Hand-over after the visit to a contract assembler of small electrical goods. They run the lines in their own plants and pay for every repair. With similar plants we plan for 1,500 a year.

They need a table-mounted four-axis SCARA arm for pick, place and press-fit work.

- Reach 500 mm, vertical stroke 200 mm, payload 7 kg including the gripper.
- Places from 160 to 500 mm from the arm's main axis, over a 230° arc.
- Top speeds: 420°/s at the first joint, 720°/s at the second, 1,600 mm/s vertically, 2,000°/s at the tool, which turns a full turn each way.
- Presses down with 150 N anywhere in reach.
- Returns to a taught place within 0.05 mm.
- Two fitters lift it into the cell: 20 kg at most without cables.
- The guard roof is 625 mm above the table. The base, with its cable entries, has 270 × 190 mm.

It must fit what they have:

- Tables with four M8 threads on a 150 mm square, and two 6 mm dowels 110 mm apart, centred between two of the threads and in line with them.
- Grippers with a 20 mm split hub, 25 mm long, located by a cone-point screw 15 mm from the end of the tool shaft. A 12 mm vacuum hose comes up through the middle.
- A separate cabinet that supplies 220 V three-phase to the motors, with 24 V and 5 V.
- Lines for the gripper from base to arm: fifteen wires on 15-pole D-subs, one Cat5e line, one 4 mm and two 6 mm air tubes.

If power fails, the load must stay up, and a fitter must be able to lower it by hand. The arm must know its position afterwards, even with the cabinet unplugged. Belts and motors are changed with hand tools, the base still bolted down.

The halls are dry, 5 to 40 °C. Electrical safety follows IEC 60204-1.

# The design

**What the 7 kg and the 150 N do to the joints**

At full reach the payload alone is 7 × 0.5² = 1.75 kg m² about J1. I estimate another 1.1 for the arms. Pressing with 150 N at the tool tilts J1 by 150 × 0.5 = 75 N m and J2 by 150 × 0.275 = 41 N m. Each of these joints therefore needs one stiff bearing that takes moments. A return within 0.05 mm at 500 mm is 0.0001 rad, or about 20 seconds of arc.

**Links and where the J2 motor sits**

Links of 225 and 275 mm give the 500 mm. With J2 at ±150° the tool comes in to 138 mm, and J1 at ±132° gives a 264° arc at full reach.

The J2 motor could stand in the base and drive the elbow by a belt. That would take 0.82 kg off the elbow, which saves 0.82 × 0.225² = 0.04 kg m², under 2 % of what J1 turns. It would add a long, springy belt to the joint that must be exact. The motor rides on the outer arm.

**Reducers without play**

A planetary gearhead with 3 minutes of backlash would let the tool wander 0.44 mm at full reach. Both joints get hat-type strain wave units with crossed roller bearings, size 25 at J1 and size 20 at J2. With the flexspline held and the circular spline driven, the ratio is 51.

- J1: a 400 W motor gives 1.27 N m; × 51 × about 0.75 efficiency = 48 N m rated. 420°/s is 70 rpm, so the motor runs at 3,570 rpm. At the 127 N m peak, full speed takes about 0.17 s with the full load.
- J2: 200 W gives 24 N m rated and 73 N m peak. 720°/s needs 6,120 rpm, of the motors' 7,000.

O-rings close both grease spaces. One degree past J1's range a lug under the inner arm meets a stop screw. At J2 a post under the outer arm meets the inner arm's side.

**One shaft that lifts and turns**

A ball screw beside a separate spline would need a bridge between them, and its offset would load the guides whenever the tool presses. I use one 20 mm ball screw spline shaft, 400 mm long, with a 14 mm bore for the hose. The lower nut turns the shaft and the upper one lifts it.

At 20 mm lead, 1,600 mm/s is 4,800 rpm at the screw nut and 6,000 at the motor through 60:48 teeth. Turning J4 also moves the shaft along, so the J3 motor must follow it. At both top speeds together it reaches about 6,420 rpm. A 150 W motor gives 0.48 N m; × 1.25 × 2π / 0.02 m = 188 N, or 165 N after losses.

The upper collar lands on urethane in a fixed cup inside the screw nut's pulley. Landing on the turning pulley could jam the screw. A flat stop above the pulley, with the same buffer on it, would make the shaft 22 mm longer.

**Nearly 12 to 1 at the wrist, in a 130 mm arm**

J4 needs 11.8:1 from a 100 W motor. In one stage, a 20-tooth S3M pulley would need a partner of 236 teeth, 225 mm across. Two stages fit: 20 to 86 teeth, then 16 to 44 on S5M. 2,000°/s is 3,940 rpm at the motor. The controller limits torque to 7 N m, where the belts pull 62 and 200 N of the 127 and 310 N they bear.

Plates in slots tension the belts. The second wrist belt has two tension screws, 43 mm to each side, so its plate slides square.

**Holding the load when power fails**

Payload and shaft weigh 7.6 kg, or 75 N. A spring-applied brake of 1 N m on the J3 motor holds 1 × 1.25 × 2π / 0.02 = 390 N. That alone is not enough: with the screw nut locked, the weight still puts 0.24 N m on the shaft and could wind it down. The J4 motor therefore has its own brake. While the cabinet's 24 V is on, a button on the arm releases both, and the inverters short the motors so that the shaft sinks gently.

Without the 24 V the button does nothing, and a battery for it on the arm would let the load drop if someone pressed it with the motor cable unplugged. The J3 brake's hub therefore has a 6 mm hexagon socket, under a 10 mm hole in the arm cover that is too small for a finger. With the supply locked off, a fitter turns the motor there with a hexagon key. The brake slips under the key and holds the load whenever the key rests, and the J4 brake keeps the shaft from turning.

A lithium cell at the rear of the base keeps all four encoders' counts. Its leads join on the robot's side of the connectors, so the cabinet can be unplugged.

**Structure at 1,500 a year**

Milled from solid, the base alone would start as a 16 kg block. Base, inner arm and outer frame are gravity die castings in A356, round sand cores where they are hollow. Walls are 6 mm in the base and inner arm and 4.5 mm in the frame, with 1.5° draft and 1.5 mm of stock on machined faces. The inner arm is a closed box, which suits the twist from pressing.

The volume also carries moulds for the PC-ABS covers, 2.5 mm thick on the arm. Motor plates and brackets are laser-cut steel, bent where needed. Flanges, spacers and the cup are turned. The larger pulleys are turned and hobbed in aluminium. Motors, reducers, screw, brake, belts and the two motor pulleys are bought.

**Sixteen lines past two joints**

The reducers have a motor shaft in their middle, so nothing can pass through them. Hollow units would need offset motors and more belts. The lines go outside, in a conduit of 24 mm bore from behind J1 to a swivelling elbow on the J2 axis. Slit rubber inserts grip them at each end, and they twist over the free length between. The cables among them are made for 360° a metre.

Each separate earth wire has its own lug and screw. The five harness connectors behind the cable glands are all different, so none can be crossed.

**Building it and opening it again**

The build runs upward: J1 drive, inner arm, then the outer frame with the J2 drive in it. The spline nut, the wrist drive, the shaft with its screw nut, and the J3 drive follow. The screw nut's plate floats while the shaft is run through its stroke, and is tightened with the shaft down. The made-up harness goes in on its bracket, then the cover with ten screws.

For the J3 belt, the shaft is propped; then cover, upper collar, cup and brake come off. The brake takes its spacers with it. The second wrist belt surrounds the shaft, the J3 motor and the J4 motor's pulley, so all of these must come out first, with the screw nut. The connector bracket comes off as well, and the intermediate shaft's unit below it, because the belt must pass over that shaft's large pulley.

**Check against the brief**

- Reach and arc: met, with 138 to 500 mm for the 160 to 500 asked. The arc is 264° at full reach and least near 270 mm, where the fold limit below leaves 2 × (50 + 66) = 232° for the 230° asked.
- Stroke: missed for work on the table's top. The arm moves 200 mm, but not all of it above the table. The shaft's end runs from 155 mm above the table's top to 45 mm below it, and the gripper hangs lower still, so the full stroke needs a plinth under the base or work beside the table. Even a 45 mm plinth, with nothing yet for the gripper's length, would leave the hose only 15 mm under the guard roof, so the buyer must say whether the roof can rise or the work can stand beside the table.
- Payload: met for lifting and holding, 75 N against 165 N rated. Cycle times with 7 kg are to be tested.
- Speeds: met by the motors, the fastest at 6,420 of 7,000 rpm. The size 20 reducer's input speed is to be confirmed at 6,120 rpm. The screw's 20 mm × 4,800 rpm = 96,000 is more than the 70,000 at which many catalogue nuts stop, so it needs a nut rated for this.
- Pressing 150 N: met by the drive, at 165 N. The reducers' tilting ratings are to be confirmed for 75 and 41 N m, and for 248 and 136 N m at the lift drive's 495 N peak. If they are too low, the reducers must grow or the lift's force be capped.
- 0.05 mm: to be tested.
- Mass: met, 17 kg of the 20 kg allowed.
- Height: the shaft reaches 565 mm on its upper stop, which leaves 60 mm for the vacuum hose to bend away; that is to be tested. The conduit's arch stands at 546 mm with the arm straight and rises as the arm folds, so its clearance to the roof is to be tested.
- Base: met, 238 × 170 mm over the glands, of 270 × 190 mm.
- Table, gripper, cabinet and gripper lines: met. M8 holes on 150 mm and dowel holes 110 mm apart; 30 mm of free 20 mm shaft for the 25 mm hub, its cone seat at 15 mm; a 14 mm bore for the 12 mm hose; connectors for all three voltages and every line.
- Power failure: the load is held, by 390 N against 75 N at J3 and 0.32 × 11.8 = 3.8 N m against 0.24 N m at J4. The cell keeps the position; for how long is to be worked out from the encoders' backup current. Lowering by hand is met, with the button while the cabinet's 24 V is on and with the hexagon key without it. The load puts 0.24 / 1.25 = 0.19 N m on the motor, so the key needs about 0.8 N m to slip the brake's 1 N m, and 10 × 1.25 = 12.5 turns for the full stroke. With 24 V on, the sinking speed is to be tested.
- Service: met with the base bolted down, but the second wrist belt is a long job, and the J1 and J2 motors come out only with their joints taken apart.
- Repairs: not shown. The lives of reducers, ball screw, belts and twisting lines are to be worked out for the buyer's cycles.
- IEC 60204-1: separate earth screws are in; the full test is to come.
- Halls at 5 to 40 °C: motor heat and cold grease are to be worked out and tested. The arm has no vents, and the motors' heat leaves through the castings.

Weak spots:

- With the shaft fully down, 252 mm stand free below the spline nut. A side force of 100 N bends it 0.43 mm (FL³/3EI), so the tool must settle before it places. The rate gyro in the outer arm senses the arm's own vibration, not this bending.
- The urethane stops suit a slow overrun. At 1.6 m/s payload and shaft carry 9.7 J. The spinning parts add about 16 J, if I put the nut and its pulley at 0.00009 kg m² and the motor's side at 0.000024: too much to trust to 2 mm of urethane above and 4 mm below without a test. Buffers thick enough for 26 J would cost stroke or the hose's room under the roof, so the controller must cap the lift's speed. Over the last 110 mm before each end the cap falls with the square root of the way left. Braking there takes 26 J / 0.11 m = 236 N, or 311 N with the weight, of the drive's 495 N peak. Getting up to speed takes 26 J / 420 N = 62 mm, so 1,600 mm/s is still reached if the motor keeps its peak torque up to 6,000 rpm, which its curve must show. If the lift runs faster than the cap, the cabinet must cut the drive. Going down, the brake alone then needs 26 J / (390 − 75) N = 83 mm, plus the way run during its delay, which is to be worked out. The stopping distance, and the speed that buffers and collar clamps bear, are to be tested before release.
- Folded toward the rear, the outer arm would strike the conduit. At J1 90° and J2 150° its centre line passes 14 mm from the riser. The controller must therefore never let J1 past 50° and J2 past 115° to the same side at once. This leaves about 18 mm between the arm and the riser, and bars only places outside the brief's arc. The conduit's sway there is to be tested.
- The shaft runs open, without bellows, so the arm suits dry halls only.

Still open, and not yet in the model that follows:

- Room for the full stroke: waits for the buyer, and holds up only cells that work on the table's top.
- The lift's speed cap with its cut-off, and the fold limit: to be written into the controls before release. The buyer must say whether the cabinet can take them.
- A screw nut rated for 96,000: to be agreed with its maker before the screw is ordered.

design.py (build123d, millimetres) builds the pieces and their assembly, and ends with product, the parts list, where each made piece names the folder of its shop programs. Its other words: bodies: what moves as one, the first standing still; joins: how the copies of a body hold; joints: a tree, each at 0 in the pose drawn; stops: copies that meet at the end of a range; couples: gears, screws, belts and cables; cables: drawn only; order: each copy with the way it comes from, and how far; show: about six seconds of the product at work; stands: false if it is held, hung or bolted down; mounted: what a wall, door or bench holds; in_place: wound, tied or threaded where it sits; yearly: how many are made in a year; spec: the ratings, loads, sizes and flows of such a product; drives: what moves each axis; tools: tool points with their payload; unit: two parts of one bought reducer or screw; tolerances: datums, sizes and fits that matter, by piece. Part 1 of 5:

FILE: design.py
"""Four-axis SCARA robot: 500 mm reach, 200 mm stroke, 7 kg payload.

J1 stands at the origin and the arms point to -x. The outer arm's pieces are drawn about the
shaft's axis, with x toward J2. Castings, covers and pulleys are drawn at their height over the table.
"""
import math
from collections import namedtuple
from functools import cache

from build123d import *


# ---------------------------------------------------------------- axes
LINK_1, LINK_2 = 225, 275
J1_RANGE, J2_RANGE, J4_RANGE, STROKE = 132, 150, 360, 200
OVER_UP, OVER_DOWN = 10, 18  # travel beyond the stroke, until a collar meets its buffer

# ---------------------------------------------------------------- shop standards
PITCH = {3: 0.5, 4: 0.7, 5: 0.8, 6: 1, 8: 1.25}
CLEAR = {3: 3.4, 4: 4.5, 6: 6.6, 8: 9}
FIT = 0.04  # a pilot is so much under its H7 bore
PRESS = 0.04  # a plug is so much over its socket
LEAD_IN = 0.5
DRAFT, MOULD_DRAFT = 1.5, 1  # degrees, in dies and in moulds
EDGE_R, CORNER_R = 2.5, 3  # outside edges of castings and covers, and the corners inside
STOCK = 1.5  # on cast faces that are machined
CAST_WALL, COVER_WALL = 6, 2.5
SHEET, PLATE = 2, 4
CLINCH_HOLE, SMALL_CLINCH_HOLE, STANDOFF_HOLE = 5.4, 4.2, 7.1  # M4 and M3 self-clinching nuts, M4 standoff
WASHER, LOCK_WASHER = 0.8, 0.5  # ISO 7089 and DIN 6798 A, for M4
SUNK_HEAD = {3: 6.72, 4: 8.96}  # ISO 10642
INDEX_SLOT = 4  # the zero marks of J1 and J2

# ---------------------------------------------------------------- bought drive units
Reducer = namedtuple("Reducer", "outer ring height inner outer_pcd inner_pcd screw spigot cam")
J1_GEAR = Reducer(110, 22, 34, 85, 102, 77, 4, 80, 61)  # hat-type strain wave unit, size 25
J2_GEAR = Reducer(90, 19.5, 29, 70, 84, 62, 3, 60, 49)  # size 20
GEAR_RATIO = 51  # 50 to 1 sets, flexspline held, circular spline driven
OUTER_SCREWS, INNER_SCREWS = 12, 16
Motor = namedtuple("Motor", "frame length ear pilot pcd shaft reach")
J1_MOTOR = Motor(60, 92, 7, 50, 70, 14, 30)  # 400 W
J2_MOTOR = Motor(60, 72, 7, 50, 70, 14, 30)  # 200 W
WRIST_MOTOR = Motor(40, 67, 8, 30, 46, 8, 25)  # the 40 mm frame, at 100 W
J3_MOTOR = WRIST_MOTOR._replace(length=79)  # 150 W, with flying leads
J4_MOTOR = WRIST_MOTOR._replace(length=97)  # 100 W with a holding brake, or the load would wind the shaft down through the braked screw nut
MOTOR_THREAD = 8.5  # blind in the J1 flange, to keep the grease in
MOTOR_PILOT_HOLE = WRIST_MOTOR.pilot + 0.2
SHAFT_FLAT = 3.5  # from the axis of a wrist motor to its two flats
MOTOR_KEY, PULLEY_KEY = (5, 14), (4, 8)  # DIN 6885 width and length
FLANGE_T, J1_FLANGE_RIM, J1_FLANGE_HUB, SPIGOT_H = 10, 6, 84, 2
WAVE_WASHER_D, WAVE_WASHER_T, WAVE_PCD = 30, 3, 22
WAVE_SEAT = J1_MOTOR.reach - FLANGE_T
Seal = namedtuple("Seal", "bore cord width depth")  # an O-ring and its face groove
J1_FLANGE_SEAL, J1_ARM_SEAL = Seal(88, 1.5, 2, 1.15), Seal(66, 1.5, 2, 1.15)
J2_FLANGE_SEAL, J2_ARM_SEAL = Seal(62, 1, 1.5, 0.75), Seal(53, 1.5, 2, 1.15)  # both inside every screw hole
MOTOR_SEAL = Seal(54, 1.5, 2, 1.15)  # between each large motor and its flange

# ---------------------------------------------------------------- base
FOOT_FRONT, BASE_REAR, FOOT_HALF, FOOT_T = -67, 140, 85, 10
FOOT_CORNER, FOOT_CHAMFER, FOOT_BLEND = 15, 10, 2.5
FOOT_RELIEF_HALF, FOOT_RELIEF = 60, 1.5
BOLT_SQUARE, BOLT_REAR, BOLT_SPOT, BOLT_SEAT = 150, 105, 20, 9  # four M8 to the table; their seats run out to the edge
BOLTS = [(BOLT_REAR - k * BOLT_SQUARE, s * BOLT_SQUARE / 2) for k in (0, 1) for s in (-1, 1)]
DOWELS, DOWEL_D, DOWEL_SLOT = [(-45, -55), (-45, 55)], 6, 5  # the first locating hole is a slot
SLOT_ENDS = [(DOWELS[0][0], DOWELS[0][1] + k * DOWEL_SLOT / 2) for k in (-1, 1)]
BASE_R, BASE_TOP, BASE_RING_R, BASE_RING_TOP = 62, 166, 61, 167.5
WAIST_R, HEM_R, WAIST_REAR_HALF = 57.5, 59.5, 61.5  # the wall under the crease
BASE_CREASE, BASE_CREASE_REAR, BASE_STEP = 124.5, 105, 9
BASE_CORNER_R, DECK_EDGE_R, DECK_EDGE_FROM, DECK_EDGE_PILOT = 5, 2, 16, 0.5  # the rear corners as cast; the deck's edges, from this x on, and their cutter's pilot
BASE_FLOOR, BASE_DECK, BASE_SEAT_DECK = 7.5, 156, 151.5
J1_SEAT = BASE_RING_TOP - J1_FLANGE_RIM
J1_SEAT_D = J1_GEAR.outer + 1
REAR_OPENING_HALF, REAR_OPENING_TOP, REAR_RIM, REAR_BOSS = 52, 157.5, 6, 16
J1_STOPS = [(65, -47.5), (65, 47.5)]
BASE_TAPS, BASE_TAP_DEPTH = [(x, y) for x in (100, 120) for y in (-50, 50)], 6
EARTH_POINTS = [(-42, z) for z in (70, 50, 30)]  # one boss for each protective conductor (IEC 60204-1): the supply's, the panel's, the arm's
EARTH_FACE, EARTH_BOSS, EARTH_THREAD = 130, (10, 15), 9  # x, height and length of each, and its thread
CONDUIT_X, CONDUIT_THREAD, CONDUIT_HOLE = 114, 32, 32.5  # M32 x 1.5; both fittings pass through plain holes and are drawn down by locknuts
LOCKNUT = (41, 6)  # across flats and height

# ---------------------------------------------------------------- rear panel, as (y, z)
PANEL_HALF, PANEL_LOW, PANEL_HIGH, PANEL_CORNER = 59, 3, 164, 4
PANEL_SCREWS = [(y, z) for y in (-53, 53) for z in (10, 158)]
REAR_NETWORK, REAR_DSUB = (-38, 136), (-10, 136)
REAR_AIR_4, REAR_AIR_6 = (-24, 112), [(-38, 96), (-10, 96)]
NETWORK_CUT, NETWORK_PITCH = (17, 19), 30  # RJ45 panel coupler
DSUB_CUT, DSUB_SHELL, DSUB_PITCH = (30.5, 13), (27.5, 10.7), 33.3  # DA-15, IEC 60807 shell size 2: the cut-out for front mounting, and the rear shell
DSUB_LEAN, DSUB_CORNER, DSUB_HOLE = 10, 2.1, 3.2
AIR_THREAD = {4: 12, 6: 14}  # bulkhead unions, M12 x 1 and M14 x 1
BATTERY_AT, BATTERY_COVER, BATTERY_COVER_T = (29, 120), (47, 69), 3
BATTERY_SCREWS = [(18, 29), (-18, -29)]  # from the cover's middle
BATTERY_WINDOW, HOLDER, HOLDER_PITCH, HOLDER_BOSS = (21, 61), (17, 57, 14), 30, 5
HOLDER_SOCKETS, HOLDER_LEDGE, LEDGE_WINDOW = (-13, 13), (10, 16, 6), (39, 20)  # a socket on each side of the cell, and the window's room for them
HOLDER_PILOT, HOLDER_PILOT_END = 1.7, 0.8  # for ST2.2 screws
GLAND_PLATE = [(-35, 8), (22, 8), (35, 20), (35, 82), (-20, 82), (-35, 69)]
GLAND_WINDOW = [(-27, 22), (-8, 12), (21, 12), (29, 20), (29, 66), (19, 76), (-18, 76), (-27, 71)]
GLAND_SCREWS = [(29.5, 77), (-29.5, 13)]
GLANDS, GLAND_THREAD, GLAND_BORE = [(12, 60), (12, 28)], 20, 14  # M20 x 1.5, for the power and the signal cable
HARNESS_SCREWS = [(-19.5, z) for z in (31, 48, 65)]
HARNESS_LOW, HARNESS_HIGH, HARNESS_FOOT, HARNESS_WEB, HARNESS_TIP, HARNESS_DEPTH = 25, 70, -25, -8, 50, 62
# One connector for each voltage and branch. No two are alike, and those of the arm's harness pass endwise through CONDUIT_HOLE.
Connector = namedtuple("Connector", "at cut")
ARM_POWER, J1_POWER = Connector((15, 60), (28, 12)), Connector((40, 60), (12, 12))  # 220 V: 2 x 6 and 2 x 2 poles at 4.2 mm
CONTROL = Connector((15, 45), (16, 8))  # 24 V: 2 x 4 poles at 3 mm
ARM_SIGNAL, J1_SIGNAL = Connector((15, 32), (27, 7)), Connector((40, 32), (13, 7))  # 5 V: 2 x 12 and 2 x 4 poles at 2 mm
CONNECTORS, CONNECTOR_L = (ARM_POWER, J1_POWER, CONTROL, ARM_SIGNAL, J1_SIGNAL), 12
HARNESS_EARTH = (-30, 58)  # on the web: depth under the gland plate, z

# ---------------------------------------------------------------- inner arm
SHOULDER_R, ELBOW_R = 62, 50.5
ARM_WAIST = [(-190, 49.5), (-150, 51), (-112, 54.2), (-55, 59.6)]  # x, half width
ARM_SKIRT, ARM_UNDER, ARM_PARTING, ARM_CREASE, ELBOW_TOP = 170, 172.5, 175.5, 208, 225.5
ARM_CROWN = [(-285, 221), (-225, 222.8), (-165, 225), (-105, 227.5), (-45, 230), (5, 231.2), (40, 229), (70, 223.5)]  # x, z
ARM_CROWN_R, ARM_RAMP = 240, 72  # the skirt blends into the underside at this radius
SHOULDER_LEAN = 15  # degrees, above the crease
J1_LUG_X, J1_LUG_D, J1_LUG_LOW = -83, 18, 167.5
J1_FACE = BASE_RING_TOP + J1_GEAR.height
J1_POCKET_D, J2_POCKET_D, PILOT_DEPTH = 113, 93, 3
J1_GREASE_D, J2_GREASE_D, GREASE_DEPTH = 60, 48, 4
SHOULDER_CAP_D, SHOULDER_CAP_FLOOR, SHOULDER_CAP_SKIRT = 92, 213, 2
CAP_PLAY, CAP_BARB, CAP_CREST, CAP_GROOVE = 0.15, 0.4, 1.4, (0.8, 2)  # the cap snaps into a groove of this depth and height
CAP_NOTCH = (6, 3)  # width and depth of the notch at its rear, for a screwdriver
CAP_FINGERS, CAP_FINGER, CAP_SLIT = (60, 180, 300), (5, 11), 1.6  # angles; width and length
ELBOW_WELL_D, ELBOW_WELL_TOP, ELBOW_CAP_D, ELBOW_CAP_T = 71, 181, 77, 2
ELBOW_BOSS_D, ELBOW_THREAD = 14, 7.5  # for the elbow cap's screw

# ---------------------------------------------------------------- outer arm: outlines as (x, half width)
SEAM_Z = 288
SEAM = [(-52, 0), (-46, 19), (-28, 36), (0, 47.5), (50, 56.5), (115, 62.5), (182, 65), (245, 62), (285, 55.5), (314, 42.5), (330, 23), (333, 0)]
EAVES = [(-49, 0), (-43, 17), (-26, 32), (0, 41), (50, 45.5), (115, 48), (182, 49.5), (243, 47.5), (276, 40.5), (296, 29.5), (306, 16), (308, 0)]
KEEL = [(-48.5, 0), (-43, 18), (-26, 34.5), (0, 44.5), (50, 47.5), (115, 48.5), (182, 49.5), (245, 51), (283, 50), (308, 38.5), (322, 20.5), (326, 0)]
Sweep = namedtuple("Sweep", "nose_z tail_x tail_z power")  # a line of the side view that levels out toward the tail
COVER_CREASE, COVER_EAVES = Sweep(323, 328, 373.5, 2.2), Sweep(337, 308, 421, 2)
FRAME_CREASE, FRAME_KEEL = Sweep(272, 330, 248, 2), Sweep(247, 300, 229, 2.3)
COVER_LEAN, FRAME_LEAN = 3, 4.5  # degrees, from the seam to the creases
ROOF_R, ROOF_CROWN, COVER_TOP = 200, 5.5, 421
TURRET_TOP, TURRET_R, TURRET_BORE = 396, 32.5, 43
TURRET_FLARE = [(383, 33, 33, 33, 0), (377, 35, 34, 34, 6.5), (371.5, 37.5, 36.5, 35, 12.5), (366.5, 41, 41.5, 36.2, 17), (362, 44.5, 49, 37.5, 19.5), (357, 47, 58, 39, 21)]  # z, front, rear, half width, tilt
PLATFORM = [(COVER_TOP + 1, 137, 41.5), (413, 130, 44.5), (405, 121, 50), (397, 107, 60)]  # z, front, half width
OPENING_FRONT, OPENING_REAR, OPENING_HALF, TAB_R = 144, 301, 35.5, 5
TOP_SCREWS = [(147, 0), (186, -32), (186, 32), (261, -32), (261, 32)]
SCALLOPS, SCALLOP_R = [(x, s * y) for x, y in ((49.5, 48.5), (247.5, 53)) for s in (-1, 1)], 7
COVER_SCREW_INSET, COVER_SCREW_SEAT = 1.5, 282  # each screw stands so far inside its scallop's centre
COVER_SCREWS = [(x, y - math.copysign(COVER_SCREW_INSET, y)) for x, y in SCALLOPS]
# The cover's four bosses are short tubes at the seam. Each stands clear of the wall on two ribs; a loose core in the mould forms its top.
COVER_BOSS_D, COVER_BOSS_H, RIB, RIB_PITCH = 9, 12, 1.2, 6
INSERT_D, INSERT_L = 5, 8  # M4 heat-set inserts
COVER_PILOT, COVER_PILOT_SEAT = 1.5, 9.6  # the bosses reach into the frame and locate the cover
COVER_BOSS_FOOT = SEAM_Z - COVER_PILOT
COVER_BOSS_TOP = COVER_BOSS_FOOT + COVER_BOSS_H
TAIL_SCREW_COVER, TAIL_SCREW_FRAME = (332, 301), (331, 271)  # x of the seat, z
TAIL_SPOT = 9
NOSE_Z, NOSE_FLARE = 228.5, [(227, 41.5, 41, 41, 0), (234, 42.5, 42.5, 41.3, -2.5), (239.5, 43.5, 46, 41.8, -4.5), (244, 45, 55, 43, -5.5)]  # z, front, rear, half width, tilt
NOSE_TAPS = [(-35.5, -15), (-35.5, 15)]
PADS = [(81, 40, 233), (153, 41.5, 230)]  # x, y, z of the accessory pads; two M4 in each
PAD_PITCH, PAD_R = 20, 6
STOP_X, STOP_BOSS_D, STOP_BOSS_Z, STOP_BOSS_TOP, STOP_D, STOP_LOW, STOP_FLOOR = 146, 24, 229, 243, 18, 207.5, 12
J2_RING_R, J2_RING_Z, J2_DECK, J2_WINDOW = 49, 227, 238, 63
J2_SEAT = J2_RING_Z + PILOT_DEPTH
J2_GEAR_Z = J2_SEAT - FLANGE_T
J2_FACE = J2_GEAR_Z - J2_GEAR.height
FRAME_WALL, POST_R, WEB, BUTTRESS_STEP, TAP_BOSS_TOP = 4.5, 5, 5, 0.4, 246

# ---------------------------------------------------------------- ball screw spline
SHAFT_D, SHAFT_BORE, SHAFT_LOW, SHAFT_TOP, LEAD = 20, 14, 155, 555, 20
COLLAR_D, COLLAR_T, TOOL_END = 40, 10, 30
COLLAR_SLIT, COLLAR_SCREW_X, COLLAR_SEAT, COLLAR_FLAT, COLLAR_WELL = 1.5, 14.5, 4.5, 19, 8
COLLAR_PCD, COLLAR_TAP_ANGLE, COLLAR_TURN = 31, 120, 228  # two M4 through each collar
NUT_BODY, NUT_FLANGE, NUT_FLANGE_T, NUT_RING, NUT_PCD = 48, 64, 6, 25, 56
NUT_HEAD, NUT_HEAD_H, NUT_TAIL, NUT_PULLEY_PCD = 40, 10, 35, 31
SPLINE_NUT_L, SCREW_NUT_L = 59, 45
NUT_PILOT, NUT_WEB, SHAFT_HOLE = 4.5, 3.5, 21  # each nut's pulley: its pilot, and the web with four countersunk screws
SPLINE_BUFFER, CUP_BUFFER, BUFFER_BORE = 2, 4, 22  # urethane washers, on the spline nut's end and in the stop cup
SPLINE_NUT_END = SHAFT_LOW + TOOL_END + COLLAR_T + OVER_UP + SPLINE_BUFFER
SPLINE_NUT_TOP = SPLINE_NUT_END + SPLINE_NUT_L
SPLINE_SEAT = SPLINE_NUT_TOP - NUT_HEAD_H - NUT_FLANGE_T
SPLINE_SEAT_D = NUT_FLANGE + 4
# The upper collar comes down into a cup that stands still inside the screw nut's pulley.
CUP_BORE, CUP_D, CUP_FLOOR, CUP_FLANGE, CUP_GAP = 42, 46, 3, 4, 1
CUP_EARS, CUP_FLAT, CUP_FLATS = 80, 26.5, (0, 30, 135, 180, 225, 330)  # the flange: over its ears, to its flats, and the ways they face
CUP_POSTS, CUP_POST, CUP_STUD = [(4, -35.5), (4, 35.5)], (5.5, 42), 6  # M3 hexagon spacers: across flats and length
CUP_Z = SHAFT_TOP - COLLAR_T - STROKE - OVER_DOWN - CUP_BUFFER - CUP_FLOOR
SCREW_NUT_TOP = CUP_Z - CUP_GAP - NUT_WEB
NUT_PLATE_TOP, NUT_PLATE_T = SCREW_NUT_TOP - NUT_HEAD_H - NUT_FLANGE_T, 8
NUT_POST_TOP = NUT_PLATE_TOP - NUT_PLATE_T
CUP_SEAT = NUT_PLATE_TOP + CUP_POST[1]
NUT_POSTS, NOSE_POST_R, NUT_PLATE_R, NUT_PLATE_EAR = [(-43, 0), (26, -41.5), (26, 41.5)], 4.5, 33, 5
NUT_PLATE_WING = [(-6, 40), (14, 46.5), (31, 46.5)]  # x, half width
NUT_DOWELS, NUT_DOWEL, NUT_DOWEL_DEPTH = [(17, -41.5), (17, 41.5)], (4, 12), 6  # ISO 2338; they guide the screw nut's plate onto its posts
NUT_DOWEL_HOLE = 4.3  # the plate floats on its dowels until it is screwed down, so the shaft sets the screw nut on the spline nut's axis
SPLINE_COVER = [(41, NOSE_Z), (38, 213), (28, 213), (24, 208), (23.5, 196)]  # radius, z
SPLINE_COVER_FLAT, SPLINE_COVER_SEAT, SPLINE_COVER_POCKET = 28.5, 225, 5.5
SPLINE_COVER_PCD, SPLINE_COVER_ANGLES = 69, (0, 100, -100)
SPLINE_COVER_WALL = 2.2

# ---------------------------------------------------------------- belt drives
# The pulleys' grooves are those of JIS B 1857: pitch, pitch line over the tips, width, depth, radius of the flank and of the tip; and the belt's back.
Form = namedtuple("Form", "name pitch line width depth flank edge back")
S3M, S5M = Form("S3M", 3, 0.38, 1.95, 1.11, 1.975, 0.4, 1), Form("S5M", 5, 0.48, 3.25, 1.77, 3.275, 0.55, 1.5)  # 10 mm wide, they bear 127 and 310 N
Wheel = namedtuple("Wheel", "teeth form module")  # module: of the hob
SCREW_WHEEL, J3_WHEEL = Wheel(60, S3M, 0.9), Wheel(48, S3M, 0.9)
IDLER_WHEEL, J4_WHEEL = Wheel(86, S3M, 0.9), Wheel(20, S3M, 0.9)
SPLINE_WHEEL, PINION = Wheel(44, S5M, 1.5), Wheel(16, S5M, 1.25)
J3_BELT, J4_FIRST_BELT, J4_SECOND_BELT, BELT_W = 297, 297, 525, 10  # pitch lengths and width
PULLEY_W, RIM_T = 12, 1
J3_RIM, J4_RIM, J4_HUB_D = 50, 23, 16  # the motor pulleys' flanges and hub
PINION_RIM = 29  # the faces that guide the belt on the intermediate pinion


def pitch_r(wheel):
    return wheel.teeth * wheel.form.pitch / math.pi / 2


def tip_r(wheel):
    return pitch_r(wheel) - wheel.form.line


def blank_r(wheel):
    """The radius of the rim before its teeth are cut and topped."""
    return tip_r(wheel) - wheel.form.depth + 2.25 * wheel.module


def centres(length, large, small):
    """The distance between two pulleys that a belt of this length gives."""
    free = length - math.pi * (pitch_r(large) + pitch_r(small))
    return round((free + math.sqrt(free ** 2 - 8 * (pitch_r(large) - pitch_r(small)) ** 2)) / 4, 1)


J3_X = centres(J3_BELT, SCREW_WHEEL, J3_WHEEL)
IDLER_X = centres(J4_SECOND_BELT, SPLINE_WHEEL, PINION)
J4_X = IDLER_X - centres(J4_FIRST_BELT, IDLER_WHEEL, J4_WHEEL)
J3_POST_TOP, LOW_POST_TOP = 322, 275.5
J3_PLATE = [(30, 6), (44, 29), (62, 48), (99, 48)]  # x, half width
J4_PLATE = [(103, 53), (143, 53), (143, 22), (147, 18)]
IDLER_PLATE = [(IDLER_X + x, y) for x, y in ((-29, 19), (-12, 19), (-12, 54), (17, 54), (17, 27), (29, 14))]
J3_PLATE_TOP, LOW_PLATE_TOP = J3_POST_TOP + PLATE, LOW_POST_TOP + PLATE
J3_PULLEY_Z = J3_PLATE_TOP + 2
SCREW_PULLEY_Z, SECOND_PULLEY_Z = SCREW_NUT_TOP - NUT_PILOT, SPLINE_NUT_TOP - NUT_PILOT
J4_PULLEY_END = LOW_PLATE_TOP - 31.7
FIRST_PULLEY_Z = J4_PULLEY_END + RIM_T
J4_HUB_TOP, J4_SET_SCREW_Z = LOW_POST_TOP - 1.5, LOW_POST_TOP - 7.5
J3_POSTS = [(71, -40), (71, 40), (91, 40)]
J4_POSTS = [(x, y) for x in (113, 135) for y in (-47, 47)]
IDLER_POSTS = [(IDLER_X, y) for y in (-49, 49)]
IDLER_HEELS = [(x + 14, y) for x, y in IDLER_POSTS]  # two ribs keep the plate from tipping while its belt is set
MOTOR_GAP = 1.5  # between the J3 motor and the frame's cast floor
SLOT_PLAY = 4  # the travel of a plate in its slots
TENSION_FACE, TENSION_Y, TENSION_Z, TENSION_TAB_X, TENSION_TAB_W, TENSION_TAB_L = 95, -40, 308, 103, 16, 24
# Three more tension screws sit in the intermediate plate. Two bear on posts of the frame, one on each side of the second belt, and slide the plate square.
JACK_FACE, JACK_Y, JACK_Z, JACK_TAB_X, JACK_POST_TOP = 156, 43, 293, 164, 298
J4_JACK_Y, J4_TAB = 30, (24, 36)  # the third bears on this tab of the J4 motor plate, and sets the first belt
JACK_TABS, JACK_YS = [(-50, -36), (J4_TAB[0], 50)], (-JACK_Y, JACK_Y, J4_JACK_Y)  # y from and to
LEAD_LUG, LEAD_HOLE, LEAD_GRIP_D, LEAD_PITCH = (94, 113, 22, 42), (103, 32), 13, 5.6  # where the J3 plate holds its motor's leads
LEAD_SLOT = 6  # the leads are laid in sideways through it, with their sockets on, and the slit grommet follows
BRAKE_HUB, BRAKE_HUB_T, BRAKE_HUB_TOP, BRAKE_HUB_LEAD = 18, 6, J3_PLATE_TOP + 21.7, 0.8
RELEASE_KEY, RELEASE_H, RELEASE_HOLE = 6, 8, 10  # the hub rises so far over the motor's shaft, with a hexagon socket; a key through the cover's hole lowers the load without power
BRAKE_PCD, BRAKE_EAR = 60, 5
SPACER_D, SPACER_BORE, SPACER_L, SPACER_PILOT = 7, 4.3, 16, 3  # three spacers are seated in the brake's ears and come off with it, which frees the J3 belt
BEARING, BEARING_GAP = (12, 28, 8), 28  # two 6001, and the length of the spacers between them
BEARING_STACK = 2 * BEARING[2] + BEARING_GAP
SPACER_LIMIT, HOUSING_LIMIT = 0.02, 0.05  # plus or minus: on the spacers' lengths, which set the bearings' preload, and on the housing's depth
JOURNAL_SHORT = 1  # the journal ends so far inside the upper bearing, so that the end washer always clamps the inner rings
HOUSING_D, HOUSING_FLANGE, HOUSING_BOSS, HOUSING_H, HOUSING_LIP, HOUSING_PCD = 54, 12, 35, BEARING_STACK + 3, 24, 44
STUB_D, HUB_L, END_PLAY, END_THREAD = 14, 10, 0.3, 13
END_WASHER_D, END_WASHER_STEP, END_WASHER_T = 22, 17, 5  # its wide face bears on the pulley, its narrow one on a bearing's inner ring
SPLINE_RECESS, IDLER_RECESS, IDLER_HOLES_PCD, SCREW_PULLEY_BODY = 58, 70, 50, 53

# ---------------------------------------------------------------- connector bracket and what it carries
BRACKET_TOP = COVER_TOP - COVER_WALL
BRACKET_FRONT, BRACKET_REAR, BRACKET_HALF, BEND_R = 140.5, 298.5, 39, 2
LEG_X, LEG_W, FOOT_W, FOOT_OUT, LEG_TOP, LAP = 224, 52, 30, 54, 413, 20
LEG_FACE = BRACKET_HALF - SHEET
LEG_TAPER = (292, 306)  # z between which a leg narrows to its foot
FOOT_HOLES = [(-10, -49.5), (10, -49.5)]
BRACKET_SCREWS = [(LEG_X + x, side * y) for x, y in FOOT_HOLES for side in (1, -1)]
TAIL_X, TAIL_W, TAIL_LOW, TAIL_KNEE, TAIL_ROOT = 325, 20, 263, 314, 303
TOP_AIR_4, TOP_AIR_6 = (163, 0), [(166, -19), (166, 19)]
TOP_NETWORK, TOP_DSUB, LAMP_AT, BUTTON_AT = (193, 6), (220, -22), (227, 0), (244, 21)
LAMP_THREAD, BUTTON_THREAD = 16, 12
BOARD_Z, BOARD, BOARD_T, BOARD_LIFT = 340, (50, 50), 1.6, 4  # on the +y leg, low enough for the cover's rear boss to pass
BOARD_HOLES = [(-19, -19), (19, -19), (19, 19)]
ARM_EARTH_Z = 330  # on the -y leg
CLIP_X, CLIP_Z, CLIP_W, CLIP_T, CLIP_TAB = 14, 355, 12, 1, 19  # the steel clip that clamps the harness on the -y leg, and how far its screw is under it
J3_SOCKETS, J3_SOCKET_CUT = [(12, 373), (12, 390)], (18, 12)  # the ends of the J3 motor's leads, in the +y leg
JACK_POST = (4.75, 4.8, 2.85)  # a D-sub's lock post: across flats, height, and its 4-40 UNC thread
DSUB_BACK = 6
CONDUIT_D, CONDUIT_BORE, FITTING_H = 29.5, 24, 35
Plug = namedtuple("Plug", "nose body")  # each nose is too wide or too long for the other kinds' sockets, save the encoder's, which is smaller than the user wires'
POWER_PLUG, ENCODER_PLUG, CONTROL_PLUG, USER_PLUG = Plug((9, 9), (12, 12)), Plug((11, 4.5), (13, 8)), Plug((9.5, 5.5), (12, 8)), Plug((20, 5), (24, 9))
CELL_PLUG = Plug((9.3, 6.5), (12, 8))
PLUG_DEPTH, PLUG_H = 4, 8
INSERT_H, INSERT_SQUEEZE = 15, 0.6  # two rubber inserts grip each line of the harness: one in the base's fitting, one in the arm's clip
LANES = {  # each line's diameter, and its place in the conduit: outward in the arch, and sideways
    "J2 power": (4.5, 8.9, 0.6), "J2 encoder": (4, 4, -0.2), "J3 power": (4.5, -3.4, -3.6), "J3 encoder": (4, -5.5, 7.4),
    "J4 power": (4.5, 1.3, -6), "J4 encoder": (4, -3, -8.7), "brakes": (3, -8.7, 4.4), "gyroscope": (3, -9.7, 0.4),
    "lamp": (2.5, 4.4, -8.9), "button": (2.5, -6.8, -7.3), "earth": (2.5, -6.4, 1.7), "user wires": (5.5, -0.1, 8.5),
    "network": (5.5, 6.9, -4.8), "air 1": (4, -8.5, -3.7), "air 2": (6, -1.4, 2.1), "air 3": (6, 5.8, 5.8),
}
SWIVEL_H, ELBOW_BEND, ELBOW_ANGLE, ELBOW_RUN = 17, 30, 45, 30


# ================================================================ shared shapes
def tan(degrees):
    return math.tan(math.radians(degrees))


def polar(radius, degrees, centre=(0, 0)):
    return (centre[0] + radius * math.cos(math.radians(degrees)), centre[1] + radius * math.sin(math.radians(degrees)))


def bolt_circle(pcd, count, start=0, centre=(0, 0)):
    return [polar(pcd / 2, start + 360 * k / count, centre) for k in range(count)]


def at(points, z, down=False):
    """Places at one height; down turns each over."""
    return [Location((x, y, z), (180 * down, 0, 0)) for x, y in points]


def turned(profile):
    """A solid of revolution about z from (radius, z) corners."""
    return Solid.revolve(Face(Wire.make_polygon([(r, 0, z) for r, z in profile])), 360, Axis.Z)


def rod(d, low, high, centre=(0, 0)):
    return Solid.make_cylinder(d / 2, high - low, Plane((*centre, low)))


def block(x0, x1, y0, y1, z0, z1):
    return Solid.make_box(x1 - x0, y1 - y0, z1 - z0, Plane((x0, y0, z0)))


def hexagon(across, low, high):
    return Solid.extrude(Face(Wire.make_polygon([(*p, low) for p in bolt_circle(across / math.cos(math.pi / 6), 6)])), (0, 0, high - low))


def drill_depth(size, depth):
    """How deep the core hole of a blind thread goes."""
    return depth + 3 * PITCH[size]


def core_d(size):
    return round(size - PITCH[size] + 0.01, 1)


def countersink(size):
    """The seat of an ISO 10642 head, from z = 0 downward."""
    return turned([(0, 0), (SUNK_HEAD[size] / 2, 0), (0, -SUNK_HEAD[size] / 2)])


def tapped(size, depth):
    """A blind thread and its core hole, from z = 0 downward."""
    core, deep = core_d(size) / 2, drill_depth(size, depth)
    return turned([(0, 0), (size / 2, 0), (size / 2, -depth), (core, -depth), (core, -deep), (0, -deep - core * tan(20))])


def dowel_hole(d, depth):
    """A reamed blind hole and the rest of its drilled one, from z = 0 downward."""
    core = d / 2 - 0.1
    return turned([(0, 0), (d / 2, 0), (d / 2, -depth), (core, -depth), (core, -depth - 1), (0, -depth - 1 - core * tan(20))])


def seat(d, depth):
    """A bore with its lead-in, from z = 0 downward."""
    return turned([(0, 0), (d / 2 + LEAD_IN, 0), (d / 2, -LEAD_IN), (d / 2, -depth), (0, -depth)])


def groove(seal):
    """An O-ring's face groove, from z = 0 downward."""
    inner, outer = (seal.bore + seal.cord - seal.width) / 2, (seal.bore + seal.cord + seal.width) / 2
    return turned([(inner, 0), (outer, 0), (outer, -seal.depth), (inner, -seal.depth)])


def stadium(a, b, radius, z):
    """The outline round the line from a to b."""
    heading = math.degrees(math.atan2(b[1] - a[1], b[0] - a[0]))
    p = [(*polar(radius, heading + turn, end), z) for end, turns in ((b, (-90, 0, 90)), (a, (90, 180, 270))) for turn in turns]
    return Wire([Edge.make_three_point_arc(*p[:3]), Edge.make_line(p[2], p[3]), Edge.make_three_point_arc(*p[3:]), Edge.make_line(p[5], p[0])])


def post(a, b, radius, tip, root, draft=DRAFT):
    """A drafted boss, round or long, of that radius at its tip."""
    wide = radius + abs(tip - root) * tan(draft)
    if a == b:
        return turned([(0, tip), (radius, tip), (wide, root), (0, root)]).moved(Location(a))
    return Solid.make_loft([stadium(a, b, wide, root), stadium(a, b, radius, tip)], ruled=True)


def rounded(width, height, radius, z, centre=(0, 0)):
    outline = Face.make_rect(width, height, Plane((*centre, z)))
    return outline.fillet_2d(radius, outline.vertices()).outer_wire()


def oval(z, front, rear, half, tilt=0):
    """An ellipse from x = -front to x = rear, which rises toward the rear and passes the z axis at that height."""
    x = (rear - front) / 2
    plane = Plane((x, 0, z + x * tan(tilt)), x_dir=(1, 0, tan(tilt)), z_dir=(-tan(tilt), 0, 1))
    return Wire([Edge.make_ellipse((front + rear) / 2 * math.hypot(1, tan(tilt)), half, plane)])


def symmetric(half):
    """A closed outline from its +y half."""
    return [(x, -y) for x, y in half] + list(half[::-1])


def upright(side):
    """A closed outline from its +x side."""
    return list(side) + [(-x, y) for x, y in side[::-1]]


def folded(line, thickness, radius):
    """The section of a bent sheet: its left face follows the line, with that inner radius in each bend."""
    points = [Vector(p) for p in line]
    ways = [(b - a).normalized() for a, b in zip(points, points[1:])]
    right = [Vector(w.Y, -w.X) for w in ways]
    mitres = [right[0], *[(a + b) / (1 + a.dot(b)) for a, b in zip(right, right[1:])], right[-1]]
    others = [p + m * thickness for p, m in zip(points, mitres)]
    section = Face(Wire.make_polygon(others + points[::-1]))
    for k in range(1, len(points) - 1):
        leftward = ways[k - 1].cross(ways[k]).Z > 0
        for corner, inside in ((points[k], leftward), (others[k], not leftward)):
            section = section.fillet_2d(radius + thickness * (not inside), [section.vertices().sort_by_distance(corner)[0]])
    return section


def loop(half, guide):
    """A smooth closed outline, symmetric about y = 0, through its +y half; loops of one guide loft point to point."""
    steps = [math.dist(p[:2], q[:2]) for p, q in zip(guide, guide[1:])]
    marks = [0]
    for step in steps + steps[::-1]:
        marks.append(marks[-1] + step)
    points = [Vector(*p) for p in half] + [Vector(x, -y, z) for x, y, z in half[-2:0:-1]]
    whole = Edge.make_spline(points, periodic=True, parameters=marks)
    return Wire([whole.trim(0, 0.5), whole.trim(0.5, 1)])


def inset(half, by):
    """A half outline moved inward, by one distance or by one for each point."""
    ring = [(half[1][0], -half[1][1]), *[p[:2] for p in half], (half[-2][0], -half[-2][1])]
    moved = []
    for k, point in enumerate(half):
        before, after = Vector(ring[k + 1]) - Vector(ring[k]), Vector(ring[k + 2]) - Vector(ring[k + 1])
        along = (before / before.length ** 2 + after / after.length ** 2).normalized()
        step = by[k] if isinstance(by, list) else by
        moved.append((point[0] + along.Y * step, point[1] - along.X * step, *point[2:]))
    return moved


def level(half, z):
    return [(p[0], p[1], z) for p in half]


def carried_on(first, second, z):
    """Where the straight lines from one outline through another reach the height z."""
    return [(a[0] + (b[0] - a[0]) * (t := (z - a[2]) / (b[2] - a[2])), a[1] + (b[1] - a[1]) * t, z) for a, b in zip(first, second)]


def height(sweep, x):
    share = max(sweep.tail_x - x, 0) / (sweep.tail_x - SEAM[0][0])
    return sweep.tail_z + (sweep.nose_z - sweep.tail_z) * share ** sweep.power


def blended(shape, radius, *ends):
    """The shape with the edges of its lowest (0) or highest (-1) face rounded."""
    solid = shape.solid()
    return solid.fillet(radius, [edge for end in ends for edge in solid.faces().sort_by(Axis.Z)[end].edges()])


def crowned(ridge, radius, half, floor):
    """All that lies under a crowned roof along the ridge's (x, z) points."""
    sag = radius - math.sqrt(radius ** 2 - half ** 2)
    sections = []
    for x, z in ridge:
        corners = [(x, half, z - sag), (x, half, floor), (x, -half, floor), (x, -half, z - sag)]
        sections.append(Wire([Edge.make_three_point_arc(corners[3], (x, 0, z), corners[0]), *map(Edge.make_line, corners, corners[1:])]))
    return Solid.make_loft(sections)


# ================================================================ base
def base_outline(front_r, rear_half, z, rear_z, rear):
    """A round front and two sides that run to the rear, falling from z to rear_z."""
    side = [(rear * k / 4, front_r + (rear_half - front_r) * k / 4, z + (rear_z - z) * (k / 4) ** 2) for k in range(5)]
    near, far = [Vector(x, -y, h) for x, y, h in side], [Vector(p) for p in side]
    return Wire([Edge.make_three_point_arc(near[0], (-front_r, 0, z), far[0]), Edge.make_spline(far), Edge.make_line(far[-1], near[-1]), Edge.make_spline(near[::-1])])


def base_body(wall, low, high, rear):
    rows = [(HEM_R, WAIST_REAR_HALF, low, low), (WAIST_R, WAIST_REAR_HALF, BASE_CREASE - BASE_STEP, BASE_CREASE_REAR - BASE_STEP),
            (BASE_R, BASE_R, BASE_CREASE, BASE_CREASE_REAR), (BASE_R, BASE_R, high, high)]
    return Solid.make_loft([base_outline(r - wall, half - wall, z, rear_z, rear) for r, half, z, rear_z in rows], ruled=True)


def drafted_across(x0, x1, z0, z1, half):
    """A box of these sizes at y = +-half that swells toward the die's parting at y = 0."""
    swell = half * tan(DRAFT)
    rows = [(-half, 0), (0, swell), (half, 0)]
    return Solid.make_loft([Wire.make_polygon([(x0 - s, y, z0 - s), (x1 + s, y, z0 - s), (x1 + s, y, z1 + s), (x0 - s, y, z1 + s)]) for y, s in rows], ruled=True)


@cache
def base_core():
    """The room inside the base, with the core's prints through the top and the rear"""
    rim = BASE_REAR - REAR_RIM
    with BuildPart() as core:
        add(base_body(CAST_WALL, BASE_FLOOR, BASE_DECK, rim))
        levels = core.edges().filter_by(lambda e: e.center().X < rim - 1).group_by(Axis.Z)
        fillet(levels[0] + levels[-1], CORNER_R)
        add(block(rim - 1, BASE_REAR + 30, -REAR_OPENING_HALF, REAR_OPENING_HALF, BASE_FLOOR, REAR_OPENING_TOP))
        add(rod(2 * BASE_R - 4, BASE_SEAT_DECK, BASE_TOP), mode=Mode.SUBTRACT)
        for y, z in PANEL_SCREWS:
            corner = Plane.YZ.offset(BASE_REAR - REAR_BOSS) * Face(rounded(24, 24, 6, 0, (y + math.copysign(6, y), z + math.copysign(6, z - BASE_CREASE))))
            extrude(corner, REAR_BOSS + 40, dir=(1, 0, 0), mode=Mode.SUBTRACT)
        for y, z in EARTH_POINTS:
            boss = Plane.YZ.offset(EARTH_FACE - EARTH_BOSS[1]) * Face(stadium((y, z), (-BASE_R, z), EARTH_BOSS[0] / 2, 0))
            extrude(boss, EARTH_BOSS[1], dir=(1, 0, 0), mode=Mode.SUBTRACT)
        bore, recess = J1_FLANGE_HUB / 2 - STOCK, J1_SEAT_D / 2 - STOCK
        add(turned([(0, BASE_SEAT_DECK - 1), (bore, BASE_SEAT_DECK - 1), (bore, J1_SEAT + STOCK), (recess, J1_SEAT + STOCK), (recess, BASE_TOP + 25), (0, BASE_TOP + 25)]))
    return core.part


@cache
def base_pattern():
    """The base's outside as cast, with stock on the top, the sole and the rear."""
    rear, front, slack = BASE_REAR + 10, FOOT_FRONT + FOOT_HALF * tan(DRAFT), (FOOT_HALF + 1 - BASE_R) * tan(DRAFT)
    stock = drafted_across(FOOT_FRONT - 10, BASE_REAR + STOCK - slack, -STOCK, BASE_RING_TOP + STOCK - slack, FOOT_HALF + 1)
    body = (base_body(0, 0, BASE_TOP + 10, rear) & stock).solid()
    corners = body.edges().filter_by(lambda e: e.center().X > BASE_REAR and abs(e.center().Y) > WAIST_R)
    with BuildPart() as pattern:
        with BuildSketch(Plane.XY.offset(-10)) as plan:
            side = [(front, FOOT_HALF), (BASE_REAR - FOOT_CHAMFER, FOOT_HALF), (rear, FOOT_HALF - FOOT_CHAMFER - 10)]
            Polygon((FOOT_FRONT, 0), *[(x, -y) for x, y in side], *side[::-1], align=None)
            fillet(plan.vertices().filter_by(lambda v: v.X < 0 and abs(v.Y) > 1), FOOT_CORNER)
        extrude(amount=30)
        add(drafted_across(FOOT_FRONT - 10, rear + 10, -20, FOOT_T, FOOT_HALF), mode=Mode.INTERSECT)
        add(body.fillet(BASE_CORNER_R, corners))
        fillet(pattern.edges(Select.NEW).filter_by(lambda e: FOOT_T < e.center().Z < 2 * FOOT_T), FOOT_BLEND)
        add(stock, mode=Mode.INTERSECT)
    return pattern.part


def deck_edges():
    """What a corner-rounding cutter takes from the deck's rear and from its two sides."""
    with BuildSketch() as section:
        with Locations((-DECK_EDGE_R - DECK_EDGE_PILOT, BASE_TOP - DECK_EDGE_R)):
            Rectangle(DECK_EDGE_R + DECK_EDGE_PILOT, DECK_EDGE_R, align=Align.MIN)
            Circle(DECK_EDGE_R, mode=Mode.SUBTRACT)
    face = Plane.XZ * section.face()
    side = (Solid.extrude(face, (0, -BASE_REAR, 0)) + Solid.revolve(face, 90, -Axis.Z)).moved(Location((DECK_EDGE_FROM, BASE_R + DECK_EDGE_PILOT), 90))
    return [Solid.extrude(face, (0, 2 * FOOT_HALF, 0)).moved(Location((BASE_REAR + DECK_EDGE_PILOT, -FOOT_HALF))), side, side.mirror(Plane.XZ)]


def make_base():
    far = 200
    with BuildPart() as base:
        add(base_pattern())
        add(base_core(), mode=Mode.SUBTRACT)
        # sole, rear face and top
        add(block(-far, BASE_REAR, -far, far, 0, BASE_RING_TOP), mode=Mode.INTERSECT)
        add(block(-far, far, -FOOT_RELIEF_HALF, FOOT_RELIEF_HALF, 0, FOOT_RELIEF), mode=Mode.SUBTRACT)
        add(turned([(BASE_RING_R, BASE_TOP), (far, BASE_TOP), (far, far), (BASE_RING_R, far)]), mode=Mode.SUBTRACT)
        add(deck_edges(), mode=Mode.SUBTRACT)
        # J1 seat
        add(rod(J1_SEAT_D, J1_SEAT, far), mode=Mode.SUBTRACT)
        with Locations((0, 0, J1_SEAT)):
            add(seat(J1_FLANGE_HUB, J1_SEAT - BASE_SEAT_DECK), mode=Mode.SUBTRACT)
        with Locations(*bolt_circle(J1_GEAR.outer_pcd, OUTER_SCREWS)):
            add(rod(J1_GEAR.screw, BASE_SEAT_DECK, J1_SEAT), mode=Mode.SUBTRACT)
        add(block(-INDEX_SLOT / 2, INDEX_SLOT / 2, -far, -J1_GEAR.outer / 4, BASE_TOP - 1.5, far), mode=Mode.SUBTRACT)
        # deck
        for size, points in ((8, J1_STOPS), (CONDUIT_HOLE, [(CONDUIT_X, 0)])):
            with Locations(*points):
                add(rod(size, BASE_DECK, BASE_TOP), mode=Mode.SUBTRACT)
        with Locations(*at(BASE_TAPS, BASE_TOP)):
            add(tapped(4, BASE_TAP_DEPTH), mode=Mode.SUBTRACT)
        # foot
        with Locations(*BOLTS):
            add(rod(CLEAR[8], 0, FOOT_T), mode=Mode.SUBTRACT)
        for point in BOLTS:
            extrude(Face(stadium(point, outward(point), BOLT_SPOT / 2, BOLT_SEAT)), FOOT_T, dir=(0, 0, 1), mode=Mode.SUBTRACT)
        extrude(Face(stadium(*SLOT_ENDS, DOWEL_D / 2, 0)), 2 * FOOT_T, dir=(0, 0, 1), mode=Mode.SUBTRACT)
        add(rod(DOWEL_D, 0, 2 * FOOT_T, DOWELS[1]), mode=Mode.SUBTRACT)
        with Locations(Plane.YZ.offset(BASE_REAR)), Locations(*PANEL_SCREWS):
            add(tapped(4, 10), mode=Mode.SUBTRACT)
        # the earth bosses stay bare, like all the inside
        with Locations(Plane.YZ.offset(EARTH_FACE)), Locations(*EARTH_POINTS):
            add(tapped(4, EARTH_THREAD), mode=Mode.SUBTRACT)
    return base.part


# ================================================================ inner arm
ELBOW = (-LINK_1, 0)
ARM_PLAN = [*[polar(ELBOW_R, a, ELBOW) for a in (180, 150, 120, 90)], *ARM_WAIST, *[polar(SHOULDER_R, a) for a in (90, 72, 54, 36, 18, 0)]]


def arm_sides(wall):
    """The inner arm's side wall: a bevel under the link, draft up to the crease, and the shoulder's lean above it."""
    high, shoulder = ELBOW_TOP + 12, [min(max((x + 25) / 60, 0), 1) for x, _ in ARM_PLAN]
    drafted = lambda z: wall + (z - ARM_PARTING) * tan(DRAFT)
    bevel = [wall + (0.3 if x > -30 else ARM_PARTING - ARM_SKIRT) for x, _ in ARM_PLAN]
    lean = [drafted(high) + share * (high - ARM_CREASE) * tan(SHOULDER_LEAN) for share in shoulder]
    rows = [(bevel, ARM_SKIRT), (wall, ARM_PARTING), (drafted(ARM_CREASE), ARM_CREASE), (lean, high)]
    return Solid.make_loft([loop(level(inset(ARM_PLAN, by), z), ARM_PLAN) for by, z in rows], ruled=True)


def arm_crown(wall):
    return crowned([(x, z - wall) for x, z in ARM_CROWN], ARM_CROWN_R, SHOULDER_R + 8, ARM_SKIRT - 10)


@cache
def arm_core():
    """The hollow link and both reducer pockets, with the core's prints"""
    j1_roof, j2_floor, rib = J1_FACE - PILOT_DEPTH, J2_FACE + PILOT_DEPTH, 8
    j1_pilot, j2_pilot = J1_GEAR.inner / 2 - STOCK, J2_GEAR.inner / 2 - STOCK
    with BuildPart() as core:
        add(arm_sides(CAST_WALL))
        add(arm_crown(CAST_WALL), mode=Mode.INTERSECT)
        add(block(-LINK_1 + 25, -30, -SHOULDER_R, SHOULDER_R, ARM_UNDER + CAST_WALL, ELBOW_TOP + 5), mode=Mode.INTERSECT)
        fillet(core.edges().filter_by(lambda e: e.length > LINK_1 / 2 and abs(e.center().Z - ARM_CREASE) > 1), CORNER_R)
        add(rod(J1_POCKET_D + 2 * CAST_WALL, ARM_SKIRT, 240), mode=Mode.SUBTRACT)
        add(rod(J2_POCKET_D + 2 * CAST_WALL, ARM_SKIRT, 240, ELBOW), mode=Mode.SUBTRACT)
        with BuildSketch(Plane.YZ) as section:  # a rib along the floor
            floor = ARM_UNDER + CAST_WALL
            Polygon((-9, ARM_UNDER), (9, ARM_UNDER), *upright([(9, floor), (2.5, floor), (2, floor + rib)]), align=None)
            fillet(section.vertices().filter_by(lambda v: abs(v.X) < 3), 1.8)
        extrude(amount=-LINK_1, mode=Mode.SUBTRACT)
        add(turned([(0, ARM_SKIRT - 25), (J1_POCKET_D / 2, ARM_SKIRT - 25), (J1_POCKET_D / 2, j1_roof - STOCK), (j1_pilot, j1_roof - STOCK), (j1_pilot, J1_FACE - STOCK), (0, J1_FACE - STOCK)]))
        with Locations(ELBOW):
            add(turned([(0, ELBOW_TOP + 25), (J2_POCKET_D / 2, ELBOW_TOP + 25), (J2_POCKET_D / 2, j2_floor + STOCK), (j2_pilot, j2_floor + STOCK), (j2_pilot, J2_FACE + STOCK), (0, J2_FACE + STOCK)]))
        # windows that tie the link's core to the pockets
        extrude(Plane.YZ.offset(-40) * Face(rounded(50, 15, 5, 0, (0, j1_roof - 10))), 32, dir=(-1, 0, 0))
        extrude(Plane.YZ.offset(-LINK_1 + 30) * Face(rounded(44, 18, 5, 0, (0, j2_floor + 13))), 32, dir=(1, 0, 0))
    return core.part

@cache
def arm_pattern():
    """The inner arm's outside as cast, with stock on the elbow's rim."""
    with BuildPart() as pattern:
        with Locations(ELBOW):
            add(turned([(0, ARM_CREASE), (ELBOW_R + 9, ARM_CREASE), (ELBOW_R + 4, ELBOW_TOP - 7), (ELBOW_R - 0.5, ELBOW_TOP + STOCK), (0, ELBOW_TOP + STOCK)]))
        add(arm_sides(0), mode=Mode.INTERSECT)
        add(blended(arm_sides(0) & arm_crown(0), EDGE_R, -1))
        add(turned([(SHOULDER_R - 2, ARM_SKIRT - 1), (2 * LINK_1, ARM_SKIRT - 1), (2 * LINK_1, ARM_UNDER), (ARM_RAMP, ARM_UNDER)]), mode=Mode.SUBTRACT)
        add(post((J1_LUG_X, 0), (J1_LUG_X, 0), J1_LUG_D / 2, J1_LUG_LOW, ARM_UNDER + 1))
        add(post((0, 0), (0, 0), SHOULDER_CAP_D / 2 - STOCK - 0.5, SHOULDER_CAP_FLOOR + STOCK, 240), mode=Mode.SUBTRACT)
        add(post(ELBOW, ELBOW, ELBOW_WELL_D / 2 - STOCK - 0.5, ELBOW_WELL_TOP - STOCK, ARM_SKIRT), mode=Mode.SUBTRACT)
        add(post(ELBOW, ELBOW, ELBOW_BOSS_D / 2 + STOCK, ARM_UNDER + ELBOW_CAP_T - STOCK, ELBOW_WELL_TOP))
    return pattern.part


def make_inner_arm():
    j1_roof, j2_floor = J1_FACE - PILOT_DEPTH, J2_FACE + PILOT_DEPTH
    with BuildPart() as arm:
        add(arm_pattern())
        add(arm_core(), mode=Mode.SUBTRACT)
        # shoulder
        add(rod(J1_POCKET_D - 1, ARM_SKIRT, j1_roof), mode=Mode.SUBTRACT)
        with Locations(*at([(0, 0)], j1_roof, down=True)):
            add(seat(J1_GEAR.inner, PILOT_DEPTH), mode=Mode.SUBTRACT)
        add(rod(J1_GREASE_D, J1_FACE, J1_FACE + GREASE_DEPTH), mode=Mode.SUBTRACT)
        add(rod(SHOULDER_CAP_D, SHOULDER_CAP_FLOOR, 240), mode=Mode.SUBTRACT)
        add(rod(SHOULDER_CAP_D + 2 * CAP_GROOVE[0], SHOULDER_CAP_FLOOR, SHOULDER_CAP_FLOOR + CAP_GROOVE[1]), mode=Mode.SUBTRACT)
        with Locations(*bolt_circle(J1_GEAR.inner_pcd, INNER_SCREWS)):
            add(rod(CLEAR[J1_GEAR.screw], J1_FACE, SHOULDER_CAP_FLOOR), mode=Mode.SUBTRACT)
        add(block(-INDEX_SLOT / 2, INDEX_SLOT / 2, -SHOULDER_R - 1, -SHOULDER_R / 2, ARM_SKIRT, ARM_SKIRT + 2.5), mode=Mode.SUBTRACT)
        # elbow
        with Locations(ELBOW):
            add(rod(2 * ELBOW_R + 8, ELBOW_TOP, 240), mode=Mode.SUBTRACT)
            add(rod(J2_POCKET_D - 1, j2_floor, ELBOW_TOP), mode=Mode.SUBTRACT)
            with Locations((0, 0, j2_floor)):
                add(seat(J2_GEAR.inner, PILOT_DEPTH), mode=Mode.SUBTRACT)
            with Locations((0, 0, J2_FACE)):
                add(groove(J2_ARM_SEAL), mode=Mode.SUBTRACT)
            add(rod(J2_GREASE_D, J2_FACE - GREASE_DEPTH, J2_FACE), mode=Mode.SUBTRACT)
            add(rod(ELBOW_WELL_D, ARM_UNDER, ELBOW_WELL_TOP) - rod(ELBOW_BOSS_D, ARM_UNDER, ELBOW_WELL_TOP), mode=Mode.SUBTRACT)
            with Locations(*at([(0, 0)], ARM_UNDER + ELBOW_CAP_T, down=True)):
                add(tapped(3, ELBOW_THREAD), mode=Mode.SUBTRACT)
            add(rod(ELBOW_CAP_D, ARM_UNDER, ARM_UNDER + ELBOW_CAP_T), mode=Mode.SUBTRACT)
            with Locations(*bolt_circle(J2_GEAR.inner_pcd, INNER_SCREWS)):
                add(rod(CLEAR[J2_GEAR.screw], ELBOW_WELL_TOP, J2_FACE), mode=Mode.SUBTRACT)
            add(block(-INDEX_SLOT / 2, INDEX_SLOT / 2, -ELBOW_R - 1, -ELBOW_R / 2, ELBOW_TOP - 2.5, ELBOW_TOP), mode=Mode.SUBTRACT)
    return arm.part


CAP_R = SHOULDER_CAP_D / 2 - CAP_PLAY


def cap_plug(foot, wall):
    """A drafted plug on the (radius, height) corners of its foot, which ends so far under the arm's crown."""
    (radius, start), rise = foot[-1], 25
    corners = [(0, 0), *foot, (radius - (rise - start) * tan(MOULD_DRAFT), rise), (0, rise)]
    return turned([(r, SHOULDER_CAP_FLOOR + z) for r, z in corners]) & arm_crown(wall)


def cap_outside():
    """The shoulder cap before it is hollowed, with a lead-in and its three barbs."""
    crest, root = SHOULDER_CAP_D / 2 + CAP_BARB, CAP_R - 1
    barb = turned([(r, SHOULDER_CAP_FLOOR + z) for r, z in ((root, 0), (CAP_R, 0), (crest, CAP_CREST), (root, CAP_CREST + crest - root))])
    half = (CAP_FINGER[0] + CAP_SLIT) / 2
    with BuildPart() as outside:
        add(cap_plug([(CAP_R - 0.3, 0), (CAP_R, CAP_CREST)], 0))
        for angle in CAP_FINGERS:
            add(barb & block(0, SHOULDER_CAP_D, -half, half, ARM_SKIRT, 240).rotate(Axis.Z, angle))
    return outside.part


def cap_notch():
    """A blade goes in here and levers under the cap's roof."""
    (width, depth), top = CAP_NOTCH, SHOULDER_CAP_FLOOR + 25
    rows = [(SHOULDER_CAP_FLOOR, 2 * (top - SHOULDER_CAP_FLOOR) * tan(MOULD_DRAFT)), (top, 0)]
    return Solid.make_loft([rounded(2 * depth + grow, width + grow, 1 + grow / 2, z, (CAP_R, 0)) for z, grow in rows], ruled=True)


def make_shoulder_cap():
    with BuildPart() as cap:
        add(cap_outside())
        add(cap_plug([(CAP_R - SHOULDER_CAP_SKIRT, 0)], COVER_WALL), mode=Mode.SUBTRACT)
        for angle in CAP_FINGERS:
            for y in (-(CAP_FINGER[0] + CAP_SLIT) / 2, (CAP_FINGER[0] + CAP_SLIT) / 2):
                slit = post((CAP_R - 5, y), (CAP_R + 3, y), CAP_SLIT / 2, SHOULDER_CAP_FLOOR + CAP_FINGER[1], SHOULDER_CAP_FLOOR, MOULD_DRAFT)
                add(slit.rotate(Axis.Z, angle), mode=Mode.SUBTRACT)
        add(cap_notch(), mode=Mode.SUBTRACT)
    return cap.part


def make_elbow_cap():
    with BuildPart() as cap:
        with BuildSketch():
            Circle(ELBOW_CAP_D / 2 - 0.25)
            Circle(CLEAR[3] / 2, mode=Mode.SUBTRACT)
        extrude(amount=ELBOW_CAP_T)
        with Locations(*at([(0, 0)], 0, down=True)):
            add(countersink(3), mode=Mode.SUBTRACT)
    return cap.part


# ================================================================ outer arm frame
J2_AT = (LINK_2, 0)
PAD_TAPS = [([(x + k * PAD_PITCH / 2, s * y) for k in (-1, 1) for s in (-1, 1)], z) for x, y, z in PADS]
SPLINE_COVER_SCREWS = [polar(SPLINE_COVER_PCD / 2, a) for a in SPLINE_COVER_ANGLES]
NUT_SCREWS = bolt_circle(NUT_PCD, 6, 30)
JACK_POSTS = [(JACK_FACE + 1 - POST_R, y) for y in (-JACK_Y, JACK_Y)]
